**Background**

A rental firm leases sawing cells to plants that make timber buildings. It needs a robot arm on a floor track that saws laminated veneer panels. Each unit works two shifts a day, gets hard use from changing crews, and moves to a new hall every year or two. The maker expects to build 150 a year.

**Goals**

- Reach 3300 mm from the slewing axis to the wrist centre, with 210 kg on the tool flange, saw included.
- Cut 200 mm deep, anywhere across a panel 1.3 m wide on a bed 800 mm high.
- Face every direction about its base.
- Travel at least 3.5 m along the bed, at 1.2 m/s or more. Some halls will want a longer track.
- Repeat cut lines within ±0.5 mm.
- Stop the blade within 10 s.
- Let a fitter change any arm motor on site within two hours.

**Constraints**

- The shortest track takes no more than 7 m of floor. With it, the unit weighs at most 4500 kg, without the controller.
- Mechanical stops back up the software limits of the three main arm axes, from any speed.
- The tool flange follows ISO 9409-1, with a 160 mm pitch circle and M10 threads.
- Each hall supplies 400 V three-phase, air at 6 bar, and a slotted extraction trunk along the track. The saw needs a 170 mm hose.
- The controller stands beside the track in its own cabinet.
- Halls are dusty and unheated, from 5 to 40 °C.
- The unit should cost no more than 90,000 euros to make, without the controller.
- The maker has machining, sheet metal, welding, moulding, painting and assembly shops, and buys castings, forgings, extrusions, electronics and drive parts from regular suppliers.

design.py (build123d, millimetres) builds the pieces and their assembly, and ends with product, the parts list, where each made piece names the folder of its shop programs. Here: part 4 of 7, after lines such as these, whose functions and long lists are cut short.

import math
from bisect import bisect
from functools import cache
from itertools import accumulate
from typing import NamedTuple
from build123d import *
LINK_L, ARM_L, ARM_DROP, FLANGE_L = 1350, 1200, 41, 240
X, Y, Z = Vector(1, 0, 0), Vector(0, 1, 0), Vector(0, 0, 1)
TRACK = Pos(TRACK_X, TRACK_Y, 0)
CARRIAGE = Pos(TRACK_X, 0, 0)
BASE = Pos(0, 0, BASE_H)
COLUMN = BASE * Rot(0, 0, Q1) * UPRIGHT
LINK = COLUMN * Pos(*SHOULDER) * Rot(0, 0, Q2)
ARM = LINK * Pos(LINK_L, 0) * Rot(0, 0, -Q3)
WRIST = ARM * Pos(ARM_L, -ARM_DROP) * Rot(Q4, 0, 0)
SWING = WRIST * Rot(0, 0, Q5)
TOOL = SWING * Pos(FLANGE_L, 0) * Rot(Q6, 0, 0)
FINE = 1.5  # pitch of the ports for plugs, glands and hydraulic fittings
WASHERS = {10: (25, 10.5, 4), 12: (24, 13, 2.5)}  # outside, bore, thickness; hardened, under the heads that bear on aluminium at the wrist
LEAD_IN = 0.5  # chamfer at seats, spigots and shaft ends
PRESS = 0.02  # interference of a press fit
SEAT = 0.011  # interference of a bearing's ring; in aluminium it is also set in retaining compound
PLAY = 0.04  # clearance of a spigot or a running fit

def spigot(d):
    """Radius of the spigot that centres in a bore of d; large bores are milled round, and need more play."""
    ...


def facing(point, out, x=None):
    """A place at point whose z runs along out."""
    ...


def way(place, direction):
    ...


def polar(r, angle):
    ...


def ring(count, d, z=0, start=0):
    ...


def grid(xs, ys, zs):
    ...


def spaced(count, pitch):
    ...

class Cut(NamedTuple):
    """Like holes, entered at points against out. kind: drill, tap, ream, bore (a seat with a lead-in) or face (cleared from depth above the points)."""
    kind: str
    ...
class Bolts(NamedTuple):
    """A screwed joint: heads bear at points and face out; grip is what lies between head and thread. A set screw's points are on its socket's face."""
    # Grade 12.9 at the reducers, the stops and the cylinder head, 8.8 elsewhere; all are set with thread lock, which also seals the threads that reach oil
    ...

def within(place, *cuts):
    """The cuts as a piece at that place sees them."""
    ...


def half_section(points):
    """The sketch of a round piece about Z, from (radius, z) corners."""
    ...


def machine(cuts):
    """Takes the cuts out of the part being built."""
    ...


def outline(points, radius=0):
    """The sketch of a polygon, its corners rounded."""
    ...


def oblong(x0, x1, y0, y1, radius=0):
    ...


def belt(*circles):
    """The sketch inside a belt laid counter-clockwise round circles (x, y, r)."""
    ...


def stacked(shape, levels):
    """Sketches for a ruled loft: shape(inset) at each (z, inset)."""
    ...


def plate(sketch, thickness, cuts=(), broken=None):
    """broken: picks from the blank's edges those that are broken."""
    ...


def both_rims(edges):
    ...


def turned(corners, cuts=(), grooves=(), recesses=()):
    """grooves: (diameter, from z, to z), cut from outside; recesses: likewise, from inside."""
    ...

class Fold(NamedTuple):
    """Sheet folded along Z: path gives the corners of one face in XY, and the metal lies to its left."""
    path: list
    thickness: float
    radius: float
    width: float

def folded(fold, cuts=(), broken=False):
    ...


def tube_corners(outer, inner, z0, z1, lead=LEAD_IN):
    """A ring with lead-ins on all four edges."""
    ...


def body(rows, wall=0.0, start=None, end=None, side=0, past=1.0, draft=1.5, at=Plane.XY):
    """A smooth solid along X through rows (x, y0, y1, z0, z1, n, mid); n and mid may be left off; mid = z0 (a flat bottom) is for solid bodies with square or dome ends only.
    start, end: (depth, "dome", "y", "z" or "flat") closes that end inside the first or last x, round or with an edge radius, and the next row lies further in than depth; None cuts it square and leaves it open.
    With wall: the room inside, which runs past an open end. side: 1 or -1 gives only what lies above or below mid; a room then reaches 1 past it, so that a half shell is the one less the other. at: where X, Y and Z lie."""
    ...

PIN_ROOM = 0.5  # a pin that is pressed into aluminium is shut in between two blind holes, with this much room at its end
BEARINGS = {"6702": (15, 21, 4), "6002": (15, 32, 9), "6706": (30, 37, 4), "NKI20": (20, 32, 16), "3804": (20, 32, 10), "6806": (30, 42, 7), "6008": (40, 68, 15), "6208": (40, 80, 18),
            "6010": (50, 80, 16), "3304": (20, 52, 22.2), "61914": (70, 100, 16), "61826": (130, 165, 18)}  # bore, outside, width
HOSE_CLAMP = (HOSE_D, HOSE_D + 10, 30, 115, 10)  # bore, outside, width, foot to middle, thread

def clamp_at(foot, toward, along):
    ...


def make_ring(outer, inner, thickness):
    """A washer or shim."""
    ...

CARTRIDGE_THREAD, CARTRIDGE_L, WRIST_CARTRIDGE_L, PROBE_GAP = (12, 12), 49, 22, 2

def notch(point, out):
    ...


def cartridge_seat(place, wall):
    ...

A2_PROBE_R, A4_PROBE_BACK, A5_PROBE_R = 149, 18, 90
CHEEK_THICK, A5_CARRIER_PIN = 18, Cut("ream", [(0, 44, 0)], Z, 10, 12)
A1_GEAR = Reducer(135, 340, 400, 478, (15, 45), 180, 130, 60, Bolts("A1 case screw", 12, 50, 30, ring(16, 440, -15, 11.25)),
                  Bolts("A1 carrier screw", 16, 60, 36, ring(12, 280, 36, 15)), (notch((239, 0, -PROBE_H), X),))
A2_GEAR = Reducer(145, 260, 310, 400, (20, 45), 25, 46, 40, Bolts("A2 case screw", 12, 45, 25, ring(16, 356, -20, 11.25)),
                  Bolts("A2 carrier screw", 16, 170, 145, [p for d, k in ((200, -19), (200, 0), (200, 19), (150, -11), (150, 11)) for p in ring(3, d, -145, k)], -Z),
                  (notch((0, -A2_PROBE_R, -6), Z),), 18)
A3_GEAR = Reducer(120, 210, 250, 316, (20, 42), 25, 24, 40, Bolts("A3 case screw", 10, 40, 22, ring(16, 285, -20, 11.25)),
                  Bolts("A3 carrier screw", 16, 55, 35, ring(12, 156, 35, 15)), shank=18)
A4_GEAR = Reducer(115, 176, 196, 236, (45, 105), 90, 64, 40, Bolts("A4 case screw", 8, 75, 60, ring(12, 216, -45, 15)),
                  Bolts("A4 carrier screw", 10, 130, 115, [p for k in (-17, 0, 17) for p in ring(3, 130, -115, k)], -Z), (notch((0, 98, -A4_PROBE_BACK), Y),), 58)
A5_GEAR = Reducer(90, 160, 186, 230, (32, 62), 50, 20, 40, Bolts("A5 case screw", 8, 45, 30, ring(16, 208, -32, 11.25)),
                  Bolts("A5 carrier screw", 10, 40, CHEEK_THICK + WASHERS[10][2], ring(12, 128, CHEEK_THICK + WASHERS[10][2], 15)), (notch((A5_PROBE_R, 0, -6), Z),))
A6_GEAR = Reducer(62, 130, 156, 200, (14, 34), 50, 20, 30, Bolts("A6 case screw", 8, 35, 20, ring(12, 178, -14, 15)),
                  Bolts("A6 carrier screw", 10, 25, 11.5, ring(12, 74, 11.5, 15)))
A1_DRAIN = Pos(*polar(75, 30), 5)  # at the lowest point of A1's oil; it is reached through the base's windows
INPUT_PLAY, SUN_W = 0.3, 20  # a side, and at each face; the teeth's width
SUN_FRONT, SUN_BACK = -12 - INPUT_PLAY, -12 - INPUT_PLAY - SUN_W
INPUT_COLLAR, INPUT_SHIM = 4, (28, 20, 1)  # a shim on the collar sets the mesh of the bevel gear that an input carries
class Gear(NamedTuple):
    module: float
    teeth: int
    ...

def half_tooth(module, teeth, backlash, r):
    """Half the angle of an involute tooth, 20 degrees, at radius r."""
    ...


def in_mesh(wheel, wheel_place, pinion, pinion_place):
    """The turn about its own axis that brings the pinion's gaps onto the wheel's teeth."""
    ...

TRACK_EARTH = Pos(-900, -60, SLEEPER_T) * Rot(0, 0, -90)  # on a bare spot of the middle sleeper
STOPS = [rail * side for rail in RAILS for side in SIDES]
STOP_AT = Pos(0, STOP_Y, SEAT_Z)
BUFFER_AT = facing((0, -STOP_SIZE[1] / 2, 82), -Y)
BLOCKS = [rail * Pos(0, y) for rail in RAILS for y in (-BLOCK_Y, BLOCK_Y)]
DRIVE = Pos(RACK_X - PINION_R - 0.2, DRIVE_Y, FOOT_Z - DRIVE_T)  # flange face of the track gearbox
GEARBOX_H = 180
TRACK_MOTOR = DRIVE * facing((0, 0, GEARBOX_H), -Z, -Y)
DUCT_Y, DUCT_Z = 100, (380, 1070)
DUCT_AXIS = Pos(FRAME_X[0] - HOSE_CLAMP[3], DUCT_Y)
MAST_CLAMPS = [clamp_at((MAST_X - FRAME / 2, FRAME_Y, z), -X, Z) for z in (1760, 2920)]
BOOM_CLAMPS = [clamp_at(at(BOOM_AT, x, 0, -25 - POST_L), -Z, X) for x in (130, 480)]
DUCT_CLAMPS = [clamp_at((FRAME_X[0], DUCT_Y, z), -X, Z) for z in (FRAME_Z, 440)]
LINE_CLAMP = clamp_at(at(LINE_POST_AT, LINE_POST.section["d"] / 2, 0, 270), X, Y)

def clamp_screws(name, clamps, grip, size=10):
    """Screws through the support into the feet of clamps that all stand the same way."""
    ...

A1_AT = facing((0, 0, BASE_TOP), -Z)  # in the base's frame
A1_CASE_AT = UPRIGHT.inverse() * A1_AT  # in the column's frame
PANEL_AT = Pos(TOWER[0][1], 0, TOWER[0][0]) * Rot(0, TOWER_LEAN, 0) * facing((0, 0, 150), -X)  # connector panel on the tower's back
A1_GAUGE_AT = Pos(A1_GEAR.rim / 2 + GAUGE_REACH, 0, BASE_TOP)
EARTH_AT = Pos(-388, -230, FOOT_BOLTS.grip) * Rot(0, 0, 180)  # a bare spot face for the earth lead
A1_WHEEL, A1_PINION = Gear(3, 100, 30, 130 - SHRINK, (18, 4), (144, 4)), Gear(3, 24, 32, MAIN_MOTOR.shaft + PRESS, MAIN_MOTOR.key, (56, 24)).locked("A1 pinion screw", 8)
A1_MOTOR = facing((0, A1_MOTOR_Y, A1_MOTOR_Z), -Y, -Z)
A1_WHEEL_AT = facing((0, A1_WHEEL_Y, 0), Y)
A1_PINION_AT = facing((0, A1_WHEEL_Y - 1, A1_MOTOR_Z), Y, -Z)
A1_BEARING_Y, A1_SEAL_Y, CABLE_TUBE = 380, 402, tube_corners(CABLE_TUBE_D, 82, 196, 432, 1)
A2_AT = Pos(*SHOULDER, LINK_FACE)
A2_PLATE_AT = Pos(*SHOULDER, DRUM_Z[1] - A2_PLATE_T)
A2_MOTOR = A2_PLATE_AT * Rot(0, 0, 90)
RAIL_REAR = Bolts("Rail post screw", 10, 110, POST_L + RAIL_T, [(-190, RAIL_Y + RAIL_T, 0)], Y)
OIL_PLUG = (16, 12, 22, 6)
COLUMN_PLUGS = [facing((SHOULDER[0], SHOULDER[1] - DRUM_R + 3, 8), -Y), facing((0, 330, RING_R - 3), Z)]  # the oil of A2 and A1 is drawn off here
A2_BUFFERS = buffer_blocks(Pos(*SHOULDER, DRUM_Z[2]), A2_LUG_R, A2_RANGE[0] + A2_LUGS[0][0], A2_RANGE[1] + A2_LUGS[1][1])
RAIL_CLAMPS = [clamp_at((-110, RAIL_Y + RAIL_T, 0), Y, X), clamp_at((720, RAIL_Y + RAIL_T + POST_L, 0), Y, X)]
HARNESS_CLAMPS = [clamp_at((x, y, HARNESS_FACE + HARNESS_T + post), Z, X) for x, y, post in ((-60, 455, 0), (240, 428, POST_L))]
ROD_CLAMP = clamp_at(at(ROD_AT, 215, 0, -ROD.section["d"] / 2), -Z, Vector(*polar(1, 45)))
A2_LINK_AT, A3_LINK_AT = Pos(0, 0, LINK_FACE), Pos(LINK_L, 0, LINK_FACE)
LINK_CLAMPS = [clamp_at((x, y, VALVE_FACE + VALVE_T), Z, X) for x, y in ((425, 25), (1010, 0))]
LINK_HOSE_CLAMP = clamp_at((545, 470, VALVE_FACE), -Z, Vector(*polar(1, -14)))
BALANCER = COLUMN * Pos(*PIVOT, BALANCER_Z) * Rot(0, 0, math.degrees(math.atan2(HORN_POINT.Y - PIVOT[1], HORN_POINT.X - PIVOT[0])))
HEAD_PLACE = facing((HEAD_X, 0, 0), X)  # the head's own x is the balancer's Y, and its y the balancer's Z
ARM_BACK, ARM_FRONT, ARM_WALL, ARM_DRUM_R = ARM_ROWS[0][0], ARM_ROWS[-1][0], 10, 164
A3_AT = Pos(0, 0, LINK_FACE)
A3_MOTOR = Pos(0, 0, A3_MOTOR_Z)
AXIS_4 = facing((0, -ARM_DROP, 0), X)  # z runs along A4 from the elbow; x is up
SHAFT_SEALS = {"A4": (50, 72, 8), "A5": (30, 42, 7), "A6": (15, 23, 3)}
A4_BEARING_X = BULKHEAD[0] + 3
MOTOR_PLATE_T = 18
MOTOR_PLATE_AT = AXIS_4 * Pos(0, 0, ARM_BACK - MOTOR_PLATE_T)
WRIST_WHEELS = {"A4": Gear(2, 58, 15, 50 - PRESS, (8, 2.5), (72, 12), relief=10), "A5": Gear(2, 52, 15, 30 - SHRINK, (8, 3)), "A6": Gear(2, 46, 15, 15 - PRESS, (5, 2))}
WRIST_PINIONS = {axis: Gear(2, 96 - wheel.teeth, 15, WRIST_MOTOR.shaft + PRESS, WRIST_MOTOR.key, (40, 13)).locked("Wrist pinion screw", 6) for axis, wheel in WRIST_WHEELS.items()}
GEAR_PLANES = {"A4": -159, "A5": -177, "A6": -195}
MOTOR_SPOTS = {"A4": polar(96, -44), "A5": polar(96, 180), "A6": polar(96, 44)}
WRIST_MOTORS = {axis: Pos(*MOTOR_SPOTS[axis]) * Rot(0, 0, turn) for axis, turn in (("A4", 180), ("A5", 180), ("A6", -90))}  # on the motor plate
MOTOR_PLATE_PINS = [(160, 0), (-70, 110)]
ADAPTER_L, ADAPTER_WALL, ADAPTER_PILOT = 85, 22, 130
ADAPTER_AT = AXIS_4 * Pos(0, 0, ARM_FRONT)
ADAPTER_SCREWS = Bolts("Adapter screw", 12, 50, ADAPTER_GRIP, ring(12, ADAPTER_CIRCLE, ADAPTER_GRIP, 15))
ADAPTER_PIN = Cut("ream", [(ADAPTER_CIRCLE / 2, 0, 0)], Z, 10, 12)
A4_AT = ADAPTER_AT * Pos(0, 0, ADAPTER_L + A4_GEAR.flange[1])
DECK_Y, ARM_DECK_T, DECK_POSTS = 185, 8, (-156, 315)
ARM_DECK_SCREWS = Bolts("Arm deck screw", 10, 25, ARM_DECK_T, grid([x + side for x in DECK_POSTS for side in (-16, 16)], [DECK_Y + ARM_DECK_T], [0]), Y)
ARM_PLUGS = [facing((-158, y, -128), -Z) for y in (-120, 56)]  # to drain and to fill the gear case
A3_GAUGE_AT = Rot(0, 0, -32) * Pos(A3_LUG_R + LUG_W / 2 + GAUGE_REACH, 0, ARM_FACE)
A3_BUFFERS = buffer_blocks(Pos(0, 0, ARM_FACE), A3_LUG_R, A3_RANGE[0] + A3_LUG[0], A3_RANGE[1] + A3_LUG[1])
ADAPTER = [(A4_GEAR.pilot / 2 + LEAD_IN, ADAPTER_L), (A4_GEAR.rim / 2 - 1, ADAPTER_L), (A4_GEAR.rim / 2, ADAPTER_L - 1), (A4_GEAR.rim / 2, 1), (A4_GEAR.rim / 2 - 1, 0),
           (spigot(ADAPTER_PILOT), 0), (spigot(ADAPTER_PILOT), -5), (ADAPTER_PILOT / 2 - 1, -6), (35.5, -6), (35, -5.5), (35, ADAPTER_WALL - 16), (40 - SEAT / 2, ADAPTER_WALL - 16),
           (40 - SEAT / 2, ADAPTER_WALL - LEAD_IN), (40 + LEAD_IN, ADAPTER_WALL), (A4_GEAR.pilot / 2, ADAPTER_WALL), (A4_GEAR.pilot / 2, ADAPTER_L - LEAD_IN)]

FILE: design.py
ADAPTER_CUTS = [ADAPTER_SCREWS.clear(WASHERS[12][2]), ADAPTER_PIN._replace(out=-Z, depth=12 + PIN_ROOM),
                *within(ADAPTER_AT, A4_GEAR.case_bolts.moved(A4_AT).tap())]


def make_wrist_adapter():
    return turned(ADAPTER, ADAPTER_CUTS)


# A sealed ball bearing at mid-span of each inner shaft keeps it from whirling: A6's first critical speed is then 4700 rpm, against 3056.
# It sits in a steady, whose two O-rings grip the drawn bore of the shaft round it
STEADY_X, STEADY_L, STEADY_PLAY = 420, 18, 0.3
STEADY_BEARINGS, STEADY_CORDS = {"A5": "6706", "A6": "6702"}, {"A5": (2, 2.5), "A6": (1.5, 2)}  # cord, width of its groove
STEADY_NOSE = STEADY_X + BEARINGS["6706"][2]
NOSE_UNDER, SHAFT_ROOM = 0.4, 3  # so much smaller a shaft is ground ahead of its last seat; so far it stays off its socket's floor


class Shaft(NamedTuple):
    """A drive shaft along X from 0: a keyway for its wheel at the back, a flat in front; both face +Y."""
    d: float
    bore: float
    start: float
    end: float
    key_x: float
    key: tuple  # width, height, length
    key_depth: float
    flat: tuple  # depth, length
    nose: float  # where its last seat ends
    seat: tuple = None  # for the next shaft's bearing and seal: diameter, depth

    @property
    def length(self):
        return self.end - self.start

    def ground(self):
        """Corners (radius, place) of the slimmer nose over which the bearings slide, and of its lead-in."""
        r, nose, slim = self.d / 2, self.nose - self.start, (self.d - NOSE_UNDER) / 2
        return [(r, nose), (slim, nose + 1), (slim, self.length - 2), (r - LEAD_IN, self.length)]


SHAFTS = {"A4": Shaft(50, 41, GEAR_PLANES["A4"], 870, 19, (8, 5, 14), 2.5, (1.5, 45), ARM_FRONT + ADAPTER_WALL, (42 - SEAT, BEARINGS["6806"][2] + SHAFT_SEALS["A5"][2])),
          "A5": Shaft(30, 23, GEAR_PLANES["A5"] - 1, 992, 9, (8, 5, 14), 2, (1.5, 45), STEADY_NOSE),
          "A6": Shaft(15, 0, ARM_BACK - 9, 1040, 18.5, (5, 5, 14), 3, (2, 33), STEADY_NOSE)}


def make_drive_shaft(s):
    with BuildPart() as shaft:
        revolve(Plane.YZ * Rot(0, 0, 180) * half_section([(s.bore / 2, 0), (s.d / 2, 0), *s.ground(), (s.bore / 2, s.length)]), Axis.X)
        with BuildSketch(Plane.XZ.offset(s.key_depth - s.d / 2)):
            with Locations((s.key_x, 0)):
                SlotOverall(s.key[2], s.key[0])
        extrude(amount=-5, mode=Mode.SUBTRACT)
        extrude(oblong(s.length - s.flat[1], s.length, s.d / 2 - s.flat[0], s.d), s.d, both=True, mode=Mode.SUBTRACT)
        if s.seat:
            machine([Cut("drill", [(0, 0, 0)], -X, *s.seat, True)])
    return shaft.part


STEADY_BORES = {"A5": SHAFTS["A4"].bore, "A6": SHAFTS["A5"].bore}
THRUST_WASHER = (21, 15.1, 1.5)  # between the A6 wheel and its bearing


def steady_corners(axis):
    """The bearing's seat is at z = 0."""
    bore, outer, width = BEARINGS[STEADY_BEARINGS[axis]]
    r, seat, way_r, edge = (STEADY_BORES[axis] - STEADY_PLAY) / 2, (outer - SEAT) / 2, (bore + outer) / 4 + 0.5, 0.3
    return [(way_r + edge, STEADY_L), (r - edge, STEADY_L), (r, STEADY_L - edge), (r, edge), (r - edge, 0), (seat + edge, 0), (seat, edge), (seat, width), (way_r, width), (way_r, STEADY_L - edge)]


def steady_grooves(axis):
    cord, width = STEADY_CORDS[axis]
    return [(STEADY_BORES[axis] - 1.6 * cord, z, z + width) for z in (6, 13)]


def make_steady(axis):
    return turned(steady_corners(axis), grooves=steady_grooves(axis))


def shaft_socket(s, depth):
    """The hole, from z = 0 down, that a shaft's flattened end plugs into; the flat faces +X, and a cone leads both in."""
    r, flat = (s.d - NOSE_UNDER) / 2 + 0.015, s.d / 2 - s.flat[0] + 0.02
    with BuildPart() as hole:
        with BuildSketch():
            Circle(r)
            add(oblong(flat, s.d, -s.d, s.d), mode=Mode.SUBTRACT)
        extrude(amount=-depth)
        revolve(half_section([(0, 0), (r + 1, 0), (flat - 0.5, -4), (0, -4)]), Axis.Z)
    return hole.part


def make_a4_input():
    g = A4_GEAR
    with BuildPart() as sleeve:
        revolve(half_section(tube_corners(g.shank, 44, -g.length, SUN_FRONT)), Axis.Z)
        add(Pos(0, 0, SUN_BACK) * make_ring(g.core - 2 * INPUT_PLAY, g.shank - 2, SUN_W))
        add(facing((0, 0, -g.length), -Z) * shaft_socket(SHAFTS["A4"], 40 + SHAFT_ROOM), mode=Mode.SUBTRACT)
    return sleeve.part


# deck on the forearm, with the conduit retractor, its cover and the duct
ARM_DECK_AT = facing((0, DECK_Y, 0), Y)
RETRACTOR = Pos(0, 0, ARM_DECK_T)
RETRACTOR_X, RETRACTOR_H = (-185, 520), 88
RETRACTOR_SCREWS = Bolts("Retractor screw", 6, 20, 12, grid([-80, 270], [-82, 82], [12]))
HOOD_X, HOOD_H = 95, 175
RETRACTOR_HOOD = Fold([(-140, 0), (-111, 0), (-111, HOOD_H - 3), (111, HOOD_H - 3), (111, 0), (140, 0)], 3, 4, 310)
HOOD_AT = Pos(HOOD_X, 0, ARM_DECK_T) * facing((0, 0, 0), X)
HOOD_SCREWS = Bolts("Hood screw", 6, 10, 3, grid([HOOD_X - 120, HOOD_X + 120], [-130, 130], [ARM_DECK_T + 3]))
ARM_DUCT_SEATS = (-35, 215)
ARM_DUCT_CLAMPS = [clamp_at((x, 0, ARM_DECK_T + HOOD_H), Z, X) for x in ARM_DUCT_SEATS]
ARM_DUCT_SCREWS = clamp_screws("Duct clamp screw", ARM_DUCT_CLAMPS, 3)
PROTECTOR_AT = facing((850, 152, 108), Vector(210, -125, 120).normalized())  # where the conduit would rub on the wrist
ARM_DUCT_X, ARM_DUCT_Y = (-400, 450), DECK_Y + ARM_DECK_T + HOOD_H + HOSE_CLAMP[3]
ARM_HARNESS_CLAMP = clamp_at((375, -90, 0), -Z, Y)
ARM_HARNESS_SCREW = clamp_screws("Arm harness screw", [ARM_HARNESS_CLAMP], ARM_DECK_T, 8)
SPLITTER = facing((375, 88, 0), -Z)
SPLITTER_SCREWS = Bolts("Splitter screw", 6, 16, ARM_DECK_T, grid([-25, 25], [0], [-ARM_DECK_T]), -Z)
ARM_DECK_CUTS = [*within(ARM_DECK_AT, ARM_DECK_SCREWS.clear()), RETRACTOR_SCREWS.moved(RETRACTOR).tap(ARM_DECK_T), HOOD_SCREWS.tap(ARM_DECK_T), ARM_HARNESS_SCREW.clear(),
                 SPLITTER_SCREWS.moved(SPLITTER).clear()]
HOOD_CUTS = within(HOOD_AT, HOOD_SCREWS.clear(), ARM_DUCT_SCREWS.clear())


def make_arm_deck():
    half = [(420, 124), (290, 124), (255, 140), (-68, 140), (-210, 30), (-470, 30)]
    return plate(outline([*half, *((x, -y) for x, y in half[::-1])], 10), ARM_DECK_T, ARM_DECK_CUTS)


def make_retractor_hood():
    return folded(RETRACTOR_HOOD, HOOD_CUTS)


def make_retractor():
    """The tool conduit's spring return, with a narrower neck at each end."""
    x0, x1 = RETRACTOR_X
    corners = [(34, x0 - 70), (44, x0 - 70), (44, x0 - 20), (56, x0 - 20), (56, x0), (66, x0), (66, x1 - 70), (72, x1 - 70), (72, x1 - 50), (50, x1 - 30), (50, x1), (34, x1)]
    with BuildPart() as retractor:
        add(facing((0, 0, RETRACTOR_H), X) * turned(corners))
        for x in {p[0] for p in RETRACTOR_SCREWS.points}:
            extrude(oblong(x - 15, x + 15, -48, 48), RETRACTOR_H - 40)
            extrude(oblong(x - 15, x + 15, -95, 95, 5), RETRACTOR_SCREWS.grip)
        machine([RETRACTOR_SCREWS.clear()])
    return retractor.part


def make_splitter():
    return plate(oblong(-42, 42, -34, 34, 8), 84, [SPLITTER_SCREWS.tap()._replace(through=True)])


# ---------------------------------------------------------------- wrist (origin where A4, A5 and A6 meet)
WRIST_BACK = round(A4_AT.position.X) - ARM_L
A4_WRIST_AT = facing((WRIST_BACK, 0, 0), X)
NECK_ROWS = [(WRIST_BACK + 10, -62, 62, -62, 62, 2), (-200, -58, 58, -54, 54, 2.4), (-140, -57, 57, -47, 47, 2.8), (-30, -57, 57, -46, 46, 2.8)]
NECK_AT = Plane.XZ
HUB_R, HUB_FACE, A5_FACE, TRUNNION_Z = 74, 62, -81, (72, 88)
A5_AT = facing((0, 0, A5_FACE - A5_GEAR.flange[1]), -Z)
CROSS_BEARING_Z, CROSS_GEAR_Z, CROSS_X = 66, 102, 110
CROSS_GEAR = Gear(2, 55, 16, 20 - PRESS, (6, 2.5))
PINION_BEARINGS = (WRIST_BACK + 7, -83)
FRONT_SEAT, FRONT_SEAT_D, TRUNNION_D = (PINION_BEARINGS[1], -60), 68 - SEAT, 70  # the pinion's teeth, 63.5 across, pass the front seat and run in a wider room

RETAINER_D, RETAINER_T, RETAINER_Z = 74, 3, CROSS_BEARING_Z + BEARINGS["3304"][2]  # plates that take the mitre gears' thrust
RETAINER_SCREWS = Bolts("Retainer screw", 4, 10, RETAINER_T, ring(4, 61.5, RETAINER_T, 45))
RETAINER_THREADS = RETAINER_SCREWS.moved(Pos(0, 0, TRUNNION_Z[1])).tap()
RETAINER_CUTS = [RETAINER_SCREWS.clear()]
# Sleeves between the inner rings lead the bevel gears' thrust to the rear bearings; a shim under the A5 pinion's shoulder sets its mesh
MITRE_BEARINGS = (40, 100)  # needles behind the long mitre's teeth, and two rows of balls for its thrust
PINION_SLEEVE = tube_corners(48.3, 40.3, PINION_BEARINGS[0] + BEARINGS["6208"][2], PINION_BEARINGS[1])
MITRE_SLEEVE = tube_corners(24, 20.1, MITRE_BEARINGS[0] + BEARINGS["NKI20"][2], MITRE_BEARINGS[1], 0.3)
PINION_SHIM, BEARING_SHIM = (50, 40, 1), (89.8, 70, 1.9)  # the second is picked to leave the rear bearing 0.1 of float under the A4 carrier
PINION_SHOULDER = -PINION_BEARINGS[1] - BEARINGS["6008"][2] - PINION_SHIM[2]
MITRE_WAY = 48  # bored under the mitres' bearings; their tips are 46.8 across
# The wrist's gears dip in CLP 150 oil: 0.3 L in the hub, 0.1 L at the cross gears and 0.2 L behind the A6 reducer. Each room has two plugs, to fill and to drain
PINION_SEAL, MITRE_SEAL, TRUNNION_SEAL = (48, 68, 7), (20, 28, 4), (80, 100, 6)
PINION_SEAL_Z, MITRE_SEAL_Z, TRUNNION_SEAL_Z = 67.5, 116, TRUNNION_Z[0] - 6.5  # their backs
HUB_PLUGS = Bolts("Wrist plug", 12, 12, 0, [(0, HUB_R - 1, 10)], Y, "ISO4026")
SWING_PLUGS = HUB_PLUGS._replace(name="Swing plug", points=[(152, 101, 0)])


def both_sides(plug):
    """The frames of a plug and of its twin in the opposite wall."""
    return [Pos(), Pos(2 * plug.points[0][0], 0) * Rot(0, 0, 180)]


def plug_holes(plug, wall):
    return [Cut("tap", plug.below(-1), Y, plug.size, wall, True).moved(side) for side in both_sides(plug)]


HOLDER_T, HOLDER_BOSS_D = 10, 34  # the tab that carries A4's gauge cartridge
HOLDER_AT = Pos(WRIST_BACK + 20, 0, A4_GEAR.pilot / 2 + PROBE_GAP + WRIST_CARTRIDGE_L - HOLDER_T)
HOLDER_SCREWS = Bolts("Gauge holder screw", 5, 20, HOLDER_T, grid([0], [-9, 9], [HOLDER_T]))
A4_CARTRIDGE = Pos(WRIST_BACK - A4_PROBE_BACK - HOLDER_AT.position.X, 0, HOLDER_T)
HOLDER_CUTS = [HOLDER_SCREWS.clear(), *cartridge_seat(A4_CARTRIDGE, HOLDER_T)]
WRIST_CUTS = [
    Cut("bore", [(WRIST_BACK, 0, 0)], -X, A4_GEAR.spigot, 7, False, 72), Cut("bore", [(WRIST_BACK + 7, 0, 0)], -X, 80 - SEAT, 18, False, 72),
    A4_GEAR.output_bolts.moved(A4_WRIST_AT).tap(),
    Cut("bore", [(0, 0, A5_FACE)], -Z, A5_GEAR.pilot, 29, False, 118, sealed=True), A5_GEAR.case_bolts.moved(A5_AT).tap(),
    Cut("bore", [(0, 0, TRUNNION_Z[1])], Z, 52 - SEAT, TRUNNION_Z[1] - CROSS_BEARING_Z, False, 44), RETAINER_THREADS, Cut("drill", [(0, 0, CROSS_BEARING_Z)], Z, MITRE_WAY, 19, True, 44),
    Cut("face", [HOLDER_AT.position], Z, HOLDER_BOSS_D + 6, 4), HOLDER_SCREWS.moved(HOLDER_AT).tap(), *plug_holes(HUB_PLUGS, 16)]


def wrist_skin(stock=0):
    seat, land, (low, top) = TRUNNION_D / 2, TRUNNION_SEAL[0] / 2, TRUNNION_Z
    finished = [(42, HUB_FACE + 2), (land, HUB_FACE + 2), (land, low - LEAD_IN), (land - LEAD_IN, low), (seat, low), (seat, top - LEAD_IN), (seat - LEAD_IN, top)]
    trunnion, rim = [(42, HUB_FACE + 1), *([(42, top)] if stock else finished), (0, top)], A5_GEAR.rim / 2 + 1
    with BuildPart() as skin:
        add(body(NECK_ROWS, at=NECK_AT))
        add(turned([(0, A5_FACE), (rim, A5_FACE), (rim, -54), (rim - 5, -46), (HUB_R, -36), (HUB_R, HUB_FACE - 12), (HUB_R - 6, HUB_FACE - 6), *trunnion]))
        add(facing((0, 0, 0), X) * turned([(0, WRIST_BACK), (97, WRIST_BACK), (97, WRIST_BACK + 16), (94, WRIST_BACK + 20), (50, WRIST_BACK + 44), (0, WRIST_BACK + 44)]))
        add(HOLDER_AT * Pos(0, 0, -64) * Solid.make_cylinder(HOLDER_BOSS_D / 2, 64))
    return skin.part


def wrist_room(stock=0):
    bore, (back, front) = FRONT_SEAT_D / 2 - stock, FRONT_SEAT
    with BuildPart() as room:
        add(turned([(0, A5_FACE - 14), (59, A5_FACE - 14), (59, 36), (50, 46), (22, 48), (22, TRUNNION_Z[1] + 14), (0, TRUNNION_Z[1] + 14)]))
        add(facing((0, 0, 0), X) * turned([(0, WRIST_BACK - 14), (36, WRIST_BACK - 14), (36, back - 6), (34, back - 2), (bore, back), (bore, front), (36, front), (36, -40), (0, -40)]))
    return room.part


def make_wrist_body():
    with BuildPart() as wrist:
        add(wrist_skin())
        add(wrist_room(), mode=Mode.SUBTRACT)
        machine(WRIST_CUTS)
    return wrist.part


def make_gauge_holder():
    return plate(belt((A4_CARTRIDGE.position.X, 0, 14), (0, -9, 9), (0, 9, 9)), HOLDER_T, HOLDER_CUTS)


def make_bearing_retainer():
    return plate(Circle(RETAINER_D / 2).face() - Circle(23).face(), RETAINER_T, RETAINER_CUTS)


def make_pinion_sleeve():
    return turned(PINION_SLEEVE)


def make_mitre_sleeve():
    return turned(MITRE_SLEEVE)


# Straight bevel gears, apex at the origin and body toward +Z; a tooth lies toward +X
BEVEL_MODULE, BEVEL_BACKLASH, BEVEL_TOE = 2, 0.1, 0.7  # the teeth run in to that share of the cone's length


class Bevel(NamedTuple):
    teeth: int
    mate: int

    def spot(self, share, height):
        """Radius and z at a share of the cone's length; height is over the pitch cone, as at the heel."""
        slant = math.hypot(self.teeth, self.mate)
        return share * (BEVEL_MODULE * self.teeth / 2 + height * self.mate / slant), share * (BEVEL_MODULE * self.mate / 2 - height * self.teeth / slant)

    def rim(self):
        """The blank's corners, from under the toe over the tips to under the heel."""
        return [self.spot(share, height * BEVEL_MODULE) for share, height in ((BEVEL_TOE, -1.5), (BEVEL_TOE, 1), (1, 1), (1, -1.5))]

    def gap(self, share):
        """The outline of a gap between two teeth: that of the spur gear on the back cone."""
        count = self.teeth * math.hypot(self.teeth, self.mate) / self.mate
        pitch = BEVEL_MODULE * count / 2

        def corner(height, side):
            radius, z = self.spot(share, height * BEVEL_MODULE)
            half = half_tooth(BEVEL_MODULE, count, BEVEL_BACKLASH, pitch + height * BEVEL_MODULE) * count / self.teeth
            return Vector(*polar(radius, half if side < 0 else 360 / self.teeth - half), z)

        left, right = ([corner(height, side) for height in (-1.25, 0, 1.2)] for side in (-1, 1))
        return Wire([Edge.make_three_point_arc(*left), Edge.make_line(left[2], right[2]), Edge.make_three_point_arc(*right[::-1]), Edge.make_line(right[0], left[0])])

    def gaps(self):
        gap = Solid.make_loft([self.gap(BEVEL_TOE - 0.03), self.gap(1.03)], True)
        return [Rot(0, 0, 360 * k / self.teeth) * gap for k in range(self.teeth)]


A5_BEVEL_PINION, A5_BEVEL_WHEEL, MITRE = Bevel(30, 54), Bevel(54, 30), Bevel(22, 22)


def bevel_mesh(gear, place, mate, mate_place):
    """The mate's place, turned about its own axis until its gaps meet the gear's teeth."""
    bearing = lambda own, other: math.degrees(math.atan2(way(other, Z).dot(way(own, Y)), way(other, Z).dot(way(own, X))))
    turn = bearing(mate_place, place) + 180 / mate.teeth + bearing(place, mate_place) * gear.teeth / mate.teeth
    return mate_place * Rot(0, 0, turn % (360 / mate.teeth))


def make_a5_bevel_pinion():
    rim, back, seat, bore = A5_BEVEL_PINION.rim(), -PINION_BEARINGS[0] + 2, 20, (32 - SEAT) / 2
    land, shoulder, step = PINION_SEAL[0] / 2, PINION_SHOULDER, MITRE_BEARINGS[1] + BEARINGS["3804"][2]
    with BuildPart() as pinion:
        revolve(half_section([(bore, rim[0][1]), *rim, (land, 59), (land, shoulder - 1), (land - 1, shoulder), (seat, shoulder), (seat, back - 1), (seat - 1, back), (11, back),
                              (11, MITRE_SEAL_Z), (MITRE_SEAL[1] / 2, MITRE_SEAL_Z), (MITRE_SEAL[1] / 2, step), (bore, step)]), Axis.Z)
        add(A5_BEVEL_PINION.gaps(), mode=Mode.SUBTRACT)
        add(Pos(0, 0, back) * shaft_socket(SHAFTS["A5"], 42 + SHAFT_ROOM), mode=Mode.SUBTRACT)
    return pinion.part


A5_WHEEL_BACK = -A5_AT.position.Z - A5_GEAR.length - INPUT_COLLAR - INPUT_SHIM[2]


def input_socket():
    """The sketch of a bevel gear's bore on a reducer's input."""
    with BuildSketch() as hole:
        Circle((A5_GEAR.core - PRESS) / 2)
        add(oblong(A5_GEAR.core / 2 - 2, 20, -20, 20), mode=Mode.SUBTRACT)
    return hole.sketch.face()


def make_a5_bevel_wheel():
    with BuildPart() as wheel:
        revolve(half_section([(0, 30), (31, 30), *A5_BEVEL_WHEEL.rim(), (44, 42), (20, 42), (20, A5_WHEEL_BACK), (0, A5_WHEEL_BACK)]), Axis.Z)
        add(A5_BEVEL_WHEEL.gaps(), mode=Mode.SUBTRACT)
        extrude(input_socket(), 60, dir=Z, mode=Mode.SUBTRACT)
    return wheel.part


def mitre_gear(shank):
    """shank: the corners behind the head."""
    rim = MITRE.rim()
    with BuildPart() as mitre:
        revolve(half_section([(0, rim[0][1]), *rim, (17, 30), *shank]), Axis.Z)
        add(MITRE.gaps(), mode=Mode.SUBTRACT)
    return mitre.part


INPUT_STUB = 22  # a reducer's input stands so far out of it, for its bevel gear
MITRE_SEAT = 10
CROSS_KEY, CROSS_KEY_AT = (6, 6, 14), facing((6.5, 0, CROSS_GEAR_Z + 8), X, Z)


def make_a6_long_mitre():
    back = ARM_L - SHAFTS["A6"].end + 30
    with BuildPart() as mitre:
        add(mitre_gear([(11.5, 34), (11.5, MITRE_BEARINGS[0]), (MITRE_SEAT, MITRE_BEARINGS[0]), (MITRE_SEAT, back - 0.5), (9.5, back), (0, back)]))
        add(Pos(0, 0, back) * shaft_socket(SHAFTS["A6"], 30 + SHAFT_ROOM), mode=Mode.SUBTRACT)
    return mitre.part


def make_cross_mitre():
    end = CROSS_GEAR_Z + CROSS_GEAR.width
    with BuildPart() as mitre:
        add(mitre_gear([(13, 34), (13, CROSS_BEARING_Z), (MITRE_SEAT, CROSS_BEARING_Z), (MITRE_SEAT, end - 0.5), (9.5, end), (0, end)]))
        with BuildSketch(Plane(CROSS_KEY_AT)):  # keyway
            SlotOverall(CROSS_KEY[2], CROSS_KEY[0])
        extrude(amount=CROSS_KEY[1], mode=Mode.SUBTRACT)
    return mitre.part


def make_input_mitre():
    with BuildPart() as mitre:
        add(mitre_gear([(17, INPUT_MITRE_BACK), (0, INPUT_MITRE_BACK)]))
        extrude(Pos(0, 0, 23) * input_socket(), 30, dir=Z, mode=Mode.SUBTRACT)
    return mitre.part


# swing housing with its far cheek and the cover of the A6 gears
FLANGE_T, FLANGE_D, FLANGE_RECESS = 22, 200, 10.5  # ISO 9409-1-160-6-M10
A6_AT = facing((FLANGE_L - FLANGE_T, 0, 0), X)
INPUT_MITRE_BACK = A6_AT.position.X - A6_GEAR.length - INPUT_COLLAR - INPUT_SHIM[2] - CROSS_X
SWING_FACE = FLANGE_L - FLANGE_T - A6_GEAR.flange[1]
CASE_Z, CASE_FLOOR, CHEEK_Z = (66, 124), 98, A5_AT.position.Z
CASE_CIRCLES = ((0, 0, 80), (CROSS_X, 0, 72))
COVER_BOLTS = Bolts("Wrist cover screw", 5, 20, 8, [(x, s * y, CASE_Z[1] + 8) for x, y in ((-61, 35), (-5, 70), (70, 68), (148, 54)) for s in (-1, 1)])
# Eight screws at 40 kN hold 48 kN by friction and 6.8 kN m against gaping; A5's peak asks for 26 kN and 5 kN m
CHEEK_GRIP = CHEEK_THICK + WASHERS[12][2]
CHEEK_SCREWS = Bolts("Cheek screw", 12, 45, CHEEK_GRIP, grid([137, 165], spaced(4, 32), [CHEEK_Z - CHEEK_GRIP]), -Z)
CHEEK_PINS = [(151, -32), (151, 32)]
A5_CARTRIDGE = facing((A5_PROBE_R, 0, CHEEK_Z - CHEEK_THICK), -Z)
A6_CARTRIDGE = facing((FLANGE_L - FLANGE_T / 2, 0, -FLANGE_D / 2 - PROBE_GAP - CARTRIDGE_L), -Z)
A6_CARTRIDGE_WALL = CHEEK_Z - A6_CARTRIDGE.position.Z
SWING_CUTS = [
    Cut("bore", [(SWING_FACE, 0, 0)], X, A6_GEAR.pilot, 29, False, 132, sealed=True), A6_GEAR.case_bolts.moved(A6_AT).tap(), Cut("bore", [(0, 0, CASE_FLOOR)], Z, 100 - SEAT, CASE_FLOOR - CASE_Z[0] + 2, True, 92),
    Cut("face", [(CROSS_X, 0, TRUNNION_Z[1])], Z, RETAINER_D + 2, CASE_FLOOR - TRUNNION_Z[1], cored=44), RETAINER_THREADS.moved(Pos(CROSS_X, 0)),
    Cut("bore", [(CROSS_X, 0, TRUNNION_Z[1])], Z, 52 - SEAT, TRUNNION_Z[1] - CROSS_BEARING_Z, False, 44), COVER_BOLTS.tap(), *plug_holes(SWING_PLUGS, 38),
    Cut("drill", [(CROSS_X, 0, CROSS_BEARING_Z)], Z, MITRE_WAY, 8, True, 44), CHEEK_SCREWS.tap(), Cut("ream", [(*p, CHEEK_Z) for p in CHEEK_PINS], -Z, 8, 12)]


def case_outline(inset=0):
    return belt(*[(x, y, r - inset) for x, y, r in CASE_CIRCLES])


def gear_room_outline():
    return belt((0, 0, 60), (CROSS_X, 0, 60))


def cheek_post():
    return Pos(0, 0, CHEEK_Z) * belt((138, -48, 15), (166, -48, 15), (173, 0, 10), (166, 48, 15), (138, 48, 15), (131, 0, 10))


def swing_skin():
    with BuildPart() as skin:
        extrude(Pos(0, 0, CASE_Z[1]) * case_outline(), CASE_Z[1] - CASE_Z[0] + 2, dir=-Z)
        for side in (-1, 1):  # draft on the gear case's underside
            split(bisect_by=Plane((0, 0, CASE_Z[0] - 1.5), z_dir=(0, 0.02 * side, 1)))
        add(facing((0, 0, 0), X) * turned([(0, 78), (30, 80), (40, 108), (46, 118), (68, 122), (96, 132), (102, 142), (102, SWING_FACE), (0, SWING_FACE)]))
        add(Solid.make_cylinder(33, 70, Plane((CROSS_X, 0, 0), x_dir=X)))
        extrude(cheek_post(), 108)
    return skin.part


def swing_room(stock=0):
    floor = SWING_FACE - 29 + stock
    with BuildPart() as room:
        add(facing((0, 0, 0), X) * turned([(0, 86), (27, 86), (27, 127), (40, 129), (66, 141), (66, floor), (75, floor), (75, SWING_FACE + 14), (0, SWING_FACE + 14)]))
        add([Pos(CROSS_X, 0) * turned([(0, 10), (25.5, 10), (25.5, CROSS_BEARING_Z - 8), (22, CROSS_BEARING_Z - 8), (22, CASE_FLOOR + 4), (0, CASE_FLOOR + 4)]),
             Solid.make_cylinder(46, 50, Plane((0, 0, CASE_Z[0] - 14)))])
        extrude(Pos(0, 0, CASE_FLOOR) * gear_room_outline(), 40)
    return room.part


def make_swing_housing():
    with BuildPart() as swing:
        add(swing_skin())
        add(swing_room(), mode=Mode.SUBTRACT)
        machine(SWING_CUTS)
    return swing.part


COVER_PLUGS = grid([CROSS_X / 2], [-44, 44], [COVER_BOLTS.grip])
WRIST_COVER_CUTS = [COVER_BOLTS.moved(Pos(0, 0, -CASE_Z[1])).clear(), Cut("tap", COVER_PLUGS, Z, OIL_PLUG[0], COVER_BOLTS.grip, True, fine=FINE)]
CHEEK_AT = Pos(0, 0, CHEEK_Z - CHEEK_THICK)
CHEEK_CUTS = within(CHEEK_AT, CHEEK_SCREWS.clear(WASHERS[12][2]), A5_GEAR.output_bolts.moved(A5_AT).clear(WASHERS[10][2]),
                    A5_CARRIER_PIN._replace(out=-Z, depth=CHEEK_THICK, through=True).moved(A5_AT),
                    Cut("bore", [(0, 0, CHEEK_Z)], Z, A5_GEAR.spigot, 6), Cut("ream", [(*p, CHEEK_Z) for p in CHEEK_PINS], Z, 8, 10 + PIN_ROOM),
                    *cartridge_seat(A5_CARTRIDGE, CHEEK_THICK), *cartridge_seat(A6_CARTRIDGE, A6_CARTRIDGE_WALL),
                    Cut("face", [A6_CARTRIDGE.position], -Z, 24, CHEEK_THICK - A6_CARTRIDGE_WALL))


def make_wrist_cover():
    return plate(case_outline(1), 8, WRIST_COVER_CUTS)


def cheek_outline():
    return belt((0, 0, 92), (166, -48, 16), (A6_CARTRIDGE.position.X, 0, 17), (166, 48, 16))


def make_swing_cheek():
    return plate(cheek_outline(), CHEEK_THICK, CHEEK_CUTS)


# ---------------------------------------------------------------- flange and tool (X out of the flange, Z along the spindle)
OUTWARD = facing((0, 0, 0), X)
SPACER_L, TOOL_PLATE_T = 145, 20
TOOL_SCREWS = Bolts("Tool screw", 10, 180, SPACER_L + TOOL_PLATE_T, ring(6, 160, SPACER_L + TOOL_PLATE_T, 30))
FLANGE_PIN = (80, 0)
FLANGE = [(50 + LEAD_IN, 0), (FLANGE_D / 2 - 1, 0), (FLANGE_D / 2, -1), (FLANGE_D / 2, 1 - FLANGE_T), (FLANGE_D / 2 - 1, -FLANGE_T), (A6_GEAR.spigot / 2 + LEAD_IN, -FLANGE_T),
          (A6_GEAR.spigot / 2, LEAD_IN - FLANGE_T), (A6_GEAR.spigot / 2, -FLANGE_RECESS), (50, -FLANGE_RECESS), (50, -LEAD_IN)]
FLANGE_CUTS = [A6_GEAR.output_bolts.moved(Pos(0, 0, -FLANGE_T)).clear(), TOOL_SCREWS.tap(FLANGE_T), Cut("ream", [(*FLANGE_PIN, 0)], Z, 10, 12),
               notch((0, -FLANGE_D / 2, -FLANGE_T / 2), -Y)]
TOOL_SPACER = [(47, SPACER_L), (94, SPACER_L), (95, SPACER_L - 1), (95, 1), (94, 0), (50 - PLAY / 2, 0), (50 - PLAY / 2, -5), (49, -6), (46.5, -6), (46, -5.5), (46, SPACER_L - 1)]
SPACER_PINS = Cut("ream", ring(2, 160, SPACER_L), Z, 10, 12)  # a dowel and a diamond pin place the plate on the spacer, and a like pair the spindle on the plate
TOOL_SPACER_CUTS = [TOOL_SCREWS.clear(TOOL_PLATE_T), Cut("ream", [(*FLANGE_PIN, 0)], -Z, 10, 14), SPACER_PINS]
TOOL_PLATE_AT = OUTWARD * Pos(0, 0, SPACER_L)  # its x is the tool's Y, and its y the tool's Z
PLATE_FRONT = SPACER_L + TOOL_PLATE_T
SPINDLE_X, SPINDLE_W, SPINDLE_Z, CAP_Z, BLADE_Z = 295, 236, (-270, 90), 215, -372
SPINDLE = Pos(SPINDLE_X, 0)
SPINDLE_SCREWS = Bolts("Spindle screw", 12, 40, TOOL_PLATE_T, [(SPACER_L - SPINDLE_X, y, z) for y, z in ((-55, -130), (55, -130), (-55, -230), (55, -230), (-90, 72), (90, 72))], -X)
SPINDLE_PINS = Cut("ream", [(PLATE_FRONT - SPINDLE_X, 0, z) for z in (-230, 0)], -X, 10, 14)
BLADE_D, BLADE_T, BLADE_TEETH, ARBOR_D = 750, 5, 60, 30
# Both flanges are recessed, so that they grip the blade at their rims; the outer one is centred on the arbor.
# Two pins in the blade's standard holes 2/10/60 drive and brake blade and outer flange, so that no torque reaches the screw
BLADE_FACE, BLADE_FLANGE_R, BLADE_FLANGE_T, BLADE_RIM, BLADE_RECESS, ARBOR_NOSE = BLADE_Z - BLADE_T, 80, 20, 62, 1, 7.5
BLADE_PINS = Cut("ream", ring(2, 60, BLADE_Z + BLADE_RECESS), -Z, 10, 12)
BLADE_SCREW = Bolts("Blade screw", 16, 45, BLADE_FLANGE_T - ARBOR_NOSE, [(0, 0, BLADE_FACE - BLADE_FLANGE_T)], -Z)
BLADE_FLANGE = [(9.25, -ARBOR_NOSE - 1.5), (8.75, -ARBOR_NOSE - 2), (8.75, LEAD_IN - BLADE_FLANGE_T), (9.25, -BLADE_FLANGE_T), (38, -BLADE_FLANGE_T), (BLADE_FLANGE_R - 1, -12), (BLADE_FLANGE_R, -11),
                (BLADE_FLANGE_R, -LEAD_IN), (BLADE_FLANGE_R - LEAD_IN, 0), (BLADE_RIM, 0), (BLADE_RIM - BLADE_RECESS, -BLADE_RECESS), (ARBOR_D / 2 + LEAD_IN, -BLADE_RECESS),
                (ARBOR_D / 2, -BLADE_RECESS - LEAD_IN), (ARBOR_D / 2, -ARBOR_NOSE - 1.5)]
BLADE_FLANGE_CUTS = [Cut("drill", [(x, y, -BLADE_RECESS) for x, y, _ in BLADE_PINS.points], Z, BLADE_PINS.d + 0.2, BLADE_FLANGE_T - BLADE_RECESS, True)]
TOOL_VALVES = TOOL_PLATE_AT * Pos(-265, 10, TOOL_PLATE_T) * Rot(0, 0, 90)
TOOL_VALVE_SCREWS = Bolts("Tool valve screw", 6, 20, 6, grid([-135, 135], [-60, 60], [6]))
TOOL_HOSE_Y, NOZZLE_Z, NOZZLE_SEAT = 360, (-350, -225), -285
NOZZLE_AXIS = Pos(SPACER_L - HOSE_CLAMP[3], TOOL_HOSE_Y)
TOOL_HOSE_CLAMPS = [clamp_at((SPACER_L, 285, 130), -X, Vector(0, *polar(1, 115))), clamp_at((SPACER_L, TOOL_HOSE_Y, NOZZLE_SEAT), -X, Z)]
TOOL_CONDUIT_CLAMP = clamp_at((SPACER_L, -455, 215), -X, Vector(0, *polar(1, -15)))
TOOL_CLAMP_SCREWS = clamp_screws("Tool clamp screw", [*TOOL_HOSE_CLAMPS, TOOL_CONDUIT_CLAMP], TOOL_PLATE_T)
TOOL_PLATE_CUTS = [TOOL_SCREWS.moved(Pos(0, 0, -SPACER_L)).clear(0, TOOL_PLATE_T),
                   *within(TOOL_PLATE_AT, SPINDLE_SCREWS.moved(SPINDLE).clear(), TOOL_VALVE_SCREWS.moved(TOOL_VALVES).tap(TOOL_PLATE_T), TOOL_CLAMP_SCREWS.clear()),
                   Cut("ream", [(x, y, 0) for x, y, _ in SPACER_PINS.points], -Z, 10, 12 + PIN_ROOM), Cut("ream", [(y, z, TOOL_PLATE_T) for _, y, z in SPINDLE_PINS.points], Z, 10, 12)]


def make_tool_flange():
    return turned(FLANGE, FLANGE_CUTS)


def make_tool_spacer():
    return turned(TOOL_SPACER, TOOL_SPACER_CUTS)


def make_tool_plate():
    return plate(outline([(-100, -255), (100, -255), (385, -310), (385, -262), (110, -195), (110, 45), (312, 110), (300, 158), (120, 110), (-170, 110), (-190, 170), (-370, 170),
                          (-455, 250), (-490, 215), (-360, 90), (-360, -150), (-110, -150)], 12), TOOL_PLATE_T, TOOL_PLATE_CUTS, both_rims)


def spindle_outline(inset=0):
    a, b = SPINDLE_W / 2 - inset, 56 - inset / 2
    return outline([(a, -b), (a, b), (b, a), (-b, a), (-a, b), (-a, -b), (-b, -a), (b, -a)], 45)


def make_spindle_housing():
    z0, z1 = SPINDLE_Z
    with BuildPart() as housing:
        extrude(Pos(0, 0, z0) * spindle_outline(), z1 - z0)
        revolve(half_section([(0, z0), (82, z0), (82, z0 - 30), (62, z0 - 42), (62, z0 - 58), (0, z0 - 58)]), Axis.Z)
        for _, y, z in (*SPINDLE_SCREWS.points, *SPINDLE_PINS.points):  # feet
            extrude(Pos(0, y, z - 16) * oblong(PLATE_FRONT - SPINDLE_X, -40, -14, 14), 32)
        machine([SPINDLE_SCREWS.tap()._replace(through=True), SPINDLE_PINS, Cut("drill", [(0, 0, z1 - 20)], Z, 63 + PLAY, z1 - z0 + 38, True), Cut("drill", [(0, 0, 30)], Z, 112, 240, True)])
    return housing.part


def make_spindle_cap():
    with BuildPart() as cap:
        loft(stacked(spindle_outline, [(SPINDLE_Z[1], -2), (CAP_Z - 14, 0), (CAP_Z, 14)]), ruled=True)
        extrude(Pos(0, 0, SPINDLE_Z[1]) * spindle_outline(6), CAP_Z - SPINDLE_Z[1] - 18, mode=Mode.SUBTRACT)
    return cap.part


ARBOR_THREAD = BLADE_SCREW.tap()._replace(through=True)


def make_spindle_shaft():
    """The rotor, with the saw arbor clamped in its HSK-F63 taper."""
    end, recess, arbor = BLADE_FACE - ARBOR_NOSE, BLADE_Z + BLADE_RECESS, spigot(ARBOR_D)
    return turned([(0, 68), (31.5, 68), (31.5, 29.9), (55, 29.9), (55, -209.9), (31.5, -209.9), (31.5, BLADE_Z + 24), (40, BLADE_Z + 18), (BLADE_FLANGE_R, BLADE_Z + 8), (BLADE_FLANGE_R, BLADE_Z),
                   (BLADE_RIM, BLADE_Z), (BLADE_RIM - BLADE_RECESS, recess), (arbor, recess), (arbor, end + LEAD_IN), (arbor - LEAD_IN, end), (0, end)], [ARBOR_THREAD, BLADE_PINS])


def make_saw_blade():
    r, step = BLADE_D / 2, 360 / BLADE_TEETH
    with BuildPart() as blade:
        extrude(outline([polar(r - drop, step * (k + share)) for k in range(BLADE_TEETH) for drop, share in ((16, -0.12), (0, 0), (4, 0.5))]), BLADE_T)
        revolve(half_section([(ARBOR_D / 2, 0), (r + 0.5, 0), (r - 1.5, BLADE_T), (ARBOR_D / 2, BLADE_T)]), Axis.Z, mode=Mode.INTERSECT)  # bore, and the bevel of the tips
        machine([Cut("drill", [(x, y, BLADE_T) for x, y, _ in BLADE_PINS.points], Z, BLADE_PINS.d + 0.2, BLADE_T, True)])
    return blade.part


def make_blade_flange():
    return turned(BLADE_FLANGE, BLADE_FLANGE_CUTS)


# ---------------------------------------------------------------- the robot as it stands
if __name__ == "__main__":
    gears = {"A1": (A1_GEAR, BASE * A1_AT), "A2": (A2_GEAR, COLUMN * A2_AT), "A3": (A3_GEAR, ARM * A3_AT), "A4": (A4_GEAR, ARM * A4_AT),
             "A5": (A5_GEAR, WRIST * A5_AT), "A6": (A6_GEAR, SWING * A6_AT)}
    A1_CASE, A2_OUT, A3_OUT, A4_OUT, A5_OUT, A6_OUT = (COLUMN * A1_CASE_AT, LINK * A2_LINK_AT, LINK * A3_LINK_AT, WRIST * A4_WRIST_AT, SWING * A5_AT, TOOL * OUTWARD * Pos(0, 0, -FLANGE_T))
    A1_OUT, A2_CASE, A3_CASE, A4_CASE, A5_CASE, A6_CASE = (place for _, place in gears.values())
    MOTOR_PLATE, FOREARM_AXIS, TOOL_AXIS, WRIST_AXIS = ARM * MOTOR_PLATE_AT, ARM * AXIS_4, TOOL * OUTWARD, WRIST * OUTWARD
    MAIN_MOTORS = [CARRIAGE * TRACK_MOTOR, COLUMN * A1_MOTOR, COLUMN * A2_MOTOR, ARM * A3_MOTOR]
    SMALL_MOTORS = [MOTOR_PLATE * m for m in WRIST_MOTORS.values()]
    DECK, PANEL, HEAD, SAW = ARM * ARM_DECK_AT, BASE * PANEL_AT, BALANCER * HEAD_PLACE, TOOL * SPINDLE

    def meshing(wheel, wheel_place, pinion, pinion_place):
        return pinion_place * in_mesh(wheel, wheel_place, pinion, pinion_place)

    A1_PINION_PLACE = meshing(A1_WHEEL, COLUMN * A1_WHEEL_AT, A1_PINION, COLUMN * A1_PINION_AT)
    WHEELS = {a: FOREARM_AXIS * Pos(0, 0, x) for a, x in GEAR_PLANES.items()}
    PINIONS = {a: meshing(WRIST_WHEELS[a], WHEELS[a], WRIST_PINIONS[a], FOREARM_AXIS * Pos(*MOTOR_SPOTS[a], x + WRIST_PINIONS[a].width) * Rot(180, 0, 0)) for a, x in GEAR_PLANES.items()}
    BEVELS = facing(WRIST.position, way(ARM, -X), way(ARM, Y))
    CROSS_GEARS = [bevel_mesh(MITRE, BEVELS, MITRE, SWING) * Pos(0, 0, CROSS_GEAR_Z)]
    CROSS_GEARS.append(meshing(CROSS_GEAR, CROSS_GEARS[0], CROSS_GEAR, SWING * Pos(CROSS_X, 0, CROSS_GEAR_Z)))
    A5_WHEEL_PLACE = bevel_mesh(A5_BEVEL_PINION, BEVELS, A5_BEVEL_WHEEL, WRIST * facing((0, 0, 0), -Z))
    INPUT_MITRE = bevel_mesh(MITRE, CROSS_GEARS[1], MITRE, SWING * facing((CROSS_X, 0, 0), X))
    keyed = lambda motor, gear: facing(motor.position, way(motor, Z), way(gear, X))  # a rotor turned so that its key lies in the gear's keyway
    MAIN_ROTORS = [CARRIAGE * DRIVE * Pos(0, 0, GEARBOX_H) * Rot(180, 0, 0), keyed(MAIN_MOTORS[1], A1_PINION_PLACE), COLUMN * A2_PLATE_AT, MAIN_MOTORS[3]]
    SMALL_ROTORS = [keyed(m, PINIONS[a]) for a, m in zip(WRIST_MOTORS, SMALL_MOTORS)]
    SHAFT_PLACES = {a: ARM * Pos(s.start, -ARM_DROP) for a, s in SHAFTS.items()}
    SHAFT_KEYS = {a: SHAFT_PLACES[a] * facing((s.key_x, s.d / 2 - s.key_depth, 0), Y) for a, s in SHAFTS.items()}
    STEADY = FOREARM_AXIS * Pos(0, 0, STEADY_X)
    RACES = {"6706": [STEADY], "6702": [STEADY], "6010": [FOREARM_AXIS * Pos(0, 0, A4_BEARING_X), ARM * ADAPTER_AT * Pos(0, 0, ADAPTER_WALL - 16)], "6806": [WHEELS["A4"]], "6002": [MOTOR_PLATE * Pos(0, 0, MOTOR_PLATE_T - 9)],
             "6208": [WRIST_AXIS * Pos(0, 0, PINION_BEARINGS[0])], "6008": [WRIST_AXIS * Pos(0, 0, PINION_BEARINGS[1])],
             "NKI20": [BEVELS * Pos(0, 0, MITRE_BEARINGS[0])], "3804": [BEVELS * Pos(0, 0, MITRE_BEARINGS[1])],
             "3304": [WRIST * Pos(0, 0, CROSS_BEARING_Z), SWING * Pos(CROSS_X, 0, CROSS_BEARING_Z)], "61914": [WRIST * Pos(0, 0, TRUNNION_Z[0])],
             "61826": [COLUMN * facing((0, A1_BEARING_Y, 0), Y)]}
    FOOT_BLOCKS = [CARRIAGE * block for block in BLOCKS]
    HOSE_CLAMPS = [*MAST_CLAMPS, *BOOM_CLAMPS, *DUCT_CLAMPS, *(DECK * c for c in ARM_DUCT_CLAMPS), *(TOOL * c for c in TOOL_HOSE_CLAMPS), LINK * LINK_HOSE_CLAMP]
    CONDUIT_CLAMPS = [COLUMN * ROD_CLAMP, *(COLUMN * c for c in RAIL_CLAMPS), *(LINK * c for c in LINK_CLAMPS), TOOL * TOOL_CONDUIT_CLAMP]
    HARNESS_CLAMP_PLACES = [*(COLUMN * c for c in HARNESS_CLAMPS), DECK * ARM_HARNESS_CLAMP, LINE_CLAMP]
    ARM_DUCT = ARM * facing((0, ARM_DUCT_Y, 0), X)
    BANDS = [DUCT_AXIS * Pos(0, 0, DUCT_Z[1] - 15), *(ARM_DUCT * Pos(0, 0, x) for x in (ARM_DUCT_X[0] + 15, ARM_DUCT_X[1] - 75, ARM_DUCT_X[1] - 15)), TOOL * NOZZLE_AXIS * Pos(0, 0, NOZZLE_Z[1] - 15)]
    POSTS = [COLUMN * facing(RAIL_REAR.below(RAIL_REAR.grip)[0], Y), *(clamp * facing((0, 0, 0), -X) for clamp in (COLUMN * RAIL_CLAMPS[1], *BOOM_CLAMPS, COLUMN * HARNESS_CLAMPS[1]))]
    OIL_PLUGS = [*(COLUMN * p for p in COLUMN_PLUGS), *(ARM * p for p in ARM_PLUGS), A1_OUT * A1_DRAIN, *(SWING * Pos(0, 0, CASE_Z[1]) * Pos(p) for p in COVER_PLUGS)]
    GAUGE_BLOCKS = [BASE * A1_GAUGE_AT, ARM * A3_GAUGE_AT]
    BUFFER_BLOCKS = [*(COLUMN * p for p in A2_BUFFERS), *(ARM * p for p in A3_BUFFERS)]
    TRACK_BUFFERS = [TRACK * stop * STOP_AT * BUFFER_AT for stop in STOPS]
    EARTH_LUGS = [BASE * EARTH_AT, TRACK * TRACK_EARTH]
    DIAMOND_PINS = [A5_OUT * facing(A5_CARRIER_PIN.points[0], Z, Y), TOOL_AXIS * facing(SPACER_PINS.points[1], Z, X), SAW * facing(SPINDLE_PINS.points[1], X, Z),
                    ARM * ADAPTER_AT * Pos(ADAPTER_PIN.points[0]), TOOL_AXIS * Pos(*FLANGE_PIN)]
    SMALL_DIAMOND_PINS = [MOTOR_PLATE * facing((*MOTOR_PLATE_PINS[1], MOTOR_PLATE_T), -Z, Vector(MOTOR_PLATE_PINS[1]) - Vector(MOTOR_PLATE_PINS[0])), SWING * facing((*CHEEK_PINS[1], CHEEK_Z), -Z, Y)]
    RETAINERS = [WRIST * Pos(0, 0, RETAINER_Z), SWING * Pos(CROSS_X, 0, RETAINER_Z)]

    def ends(place, bar):
        return [place * facing((0, 0, 0), -X), place * facing((bar.length, 0, 0), X)]
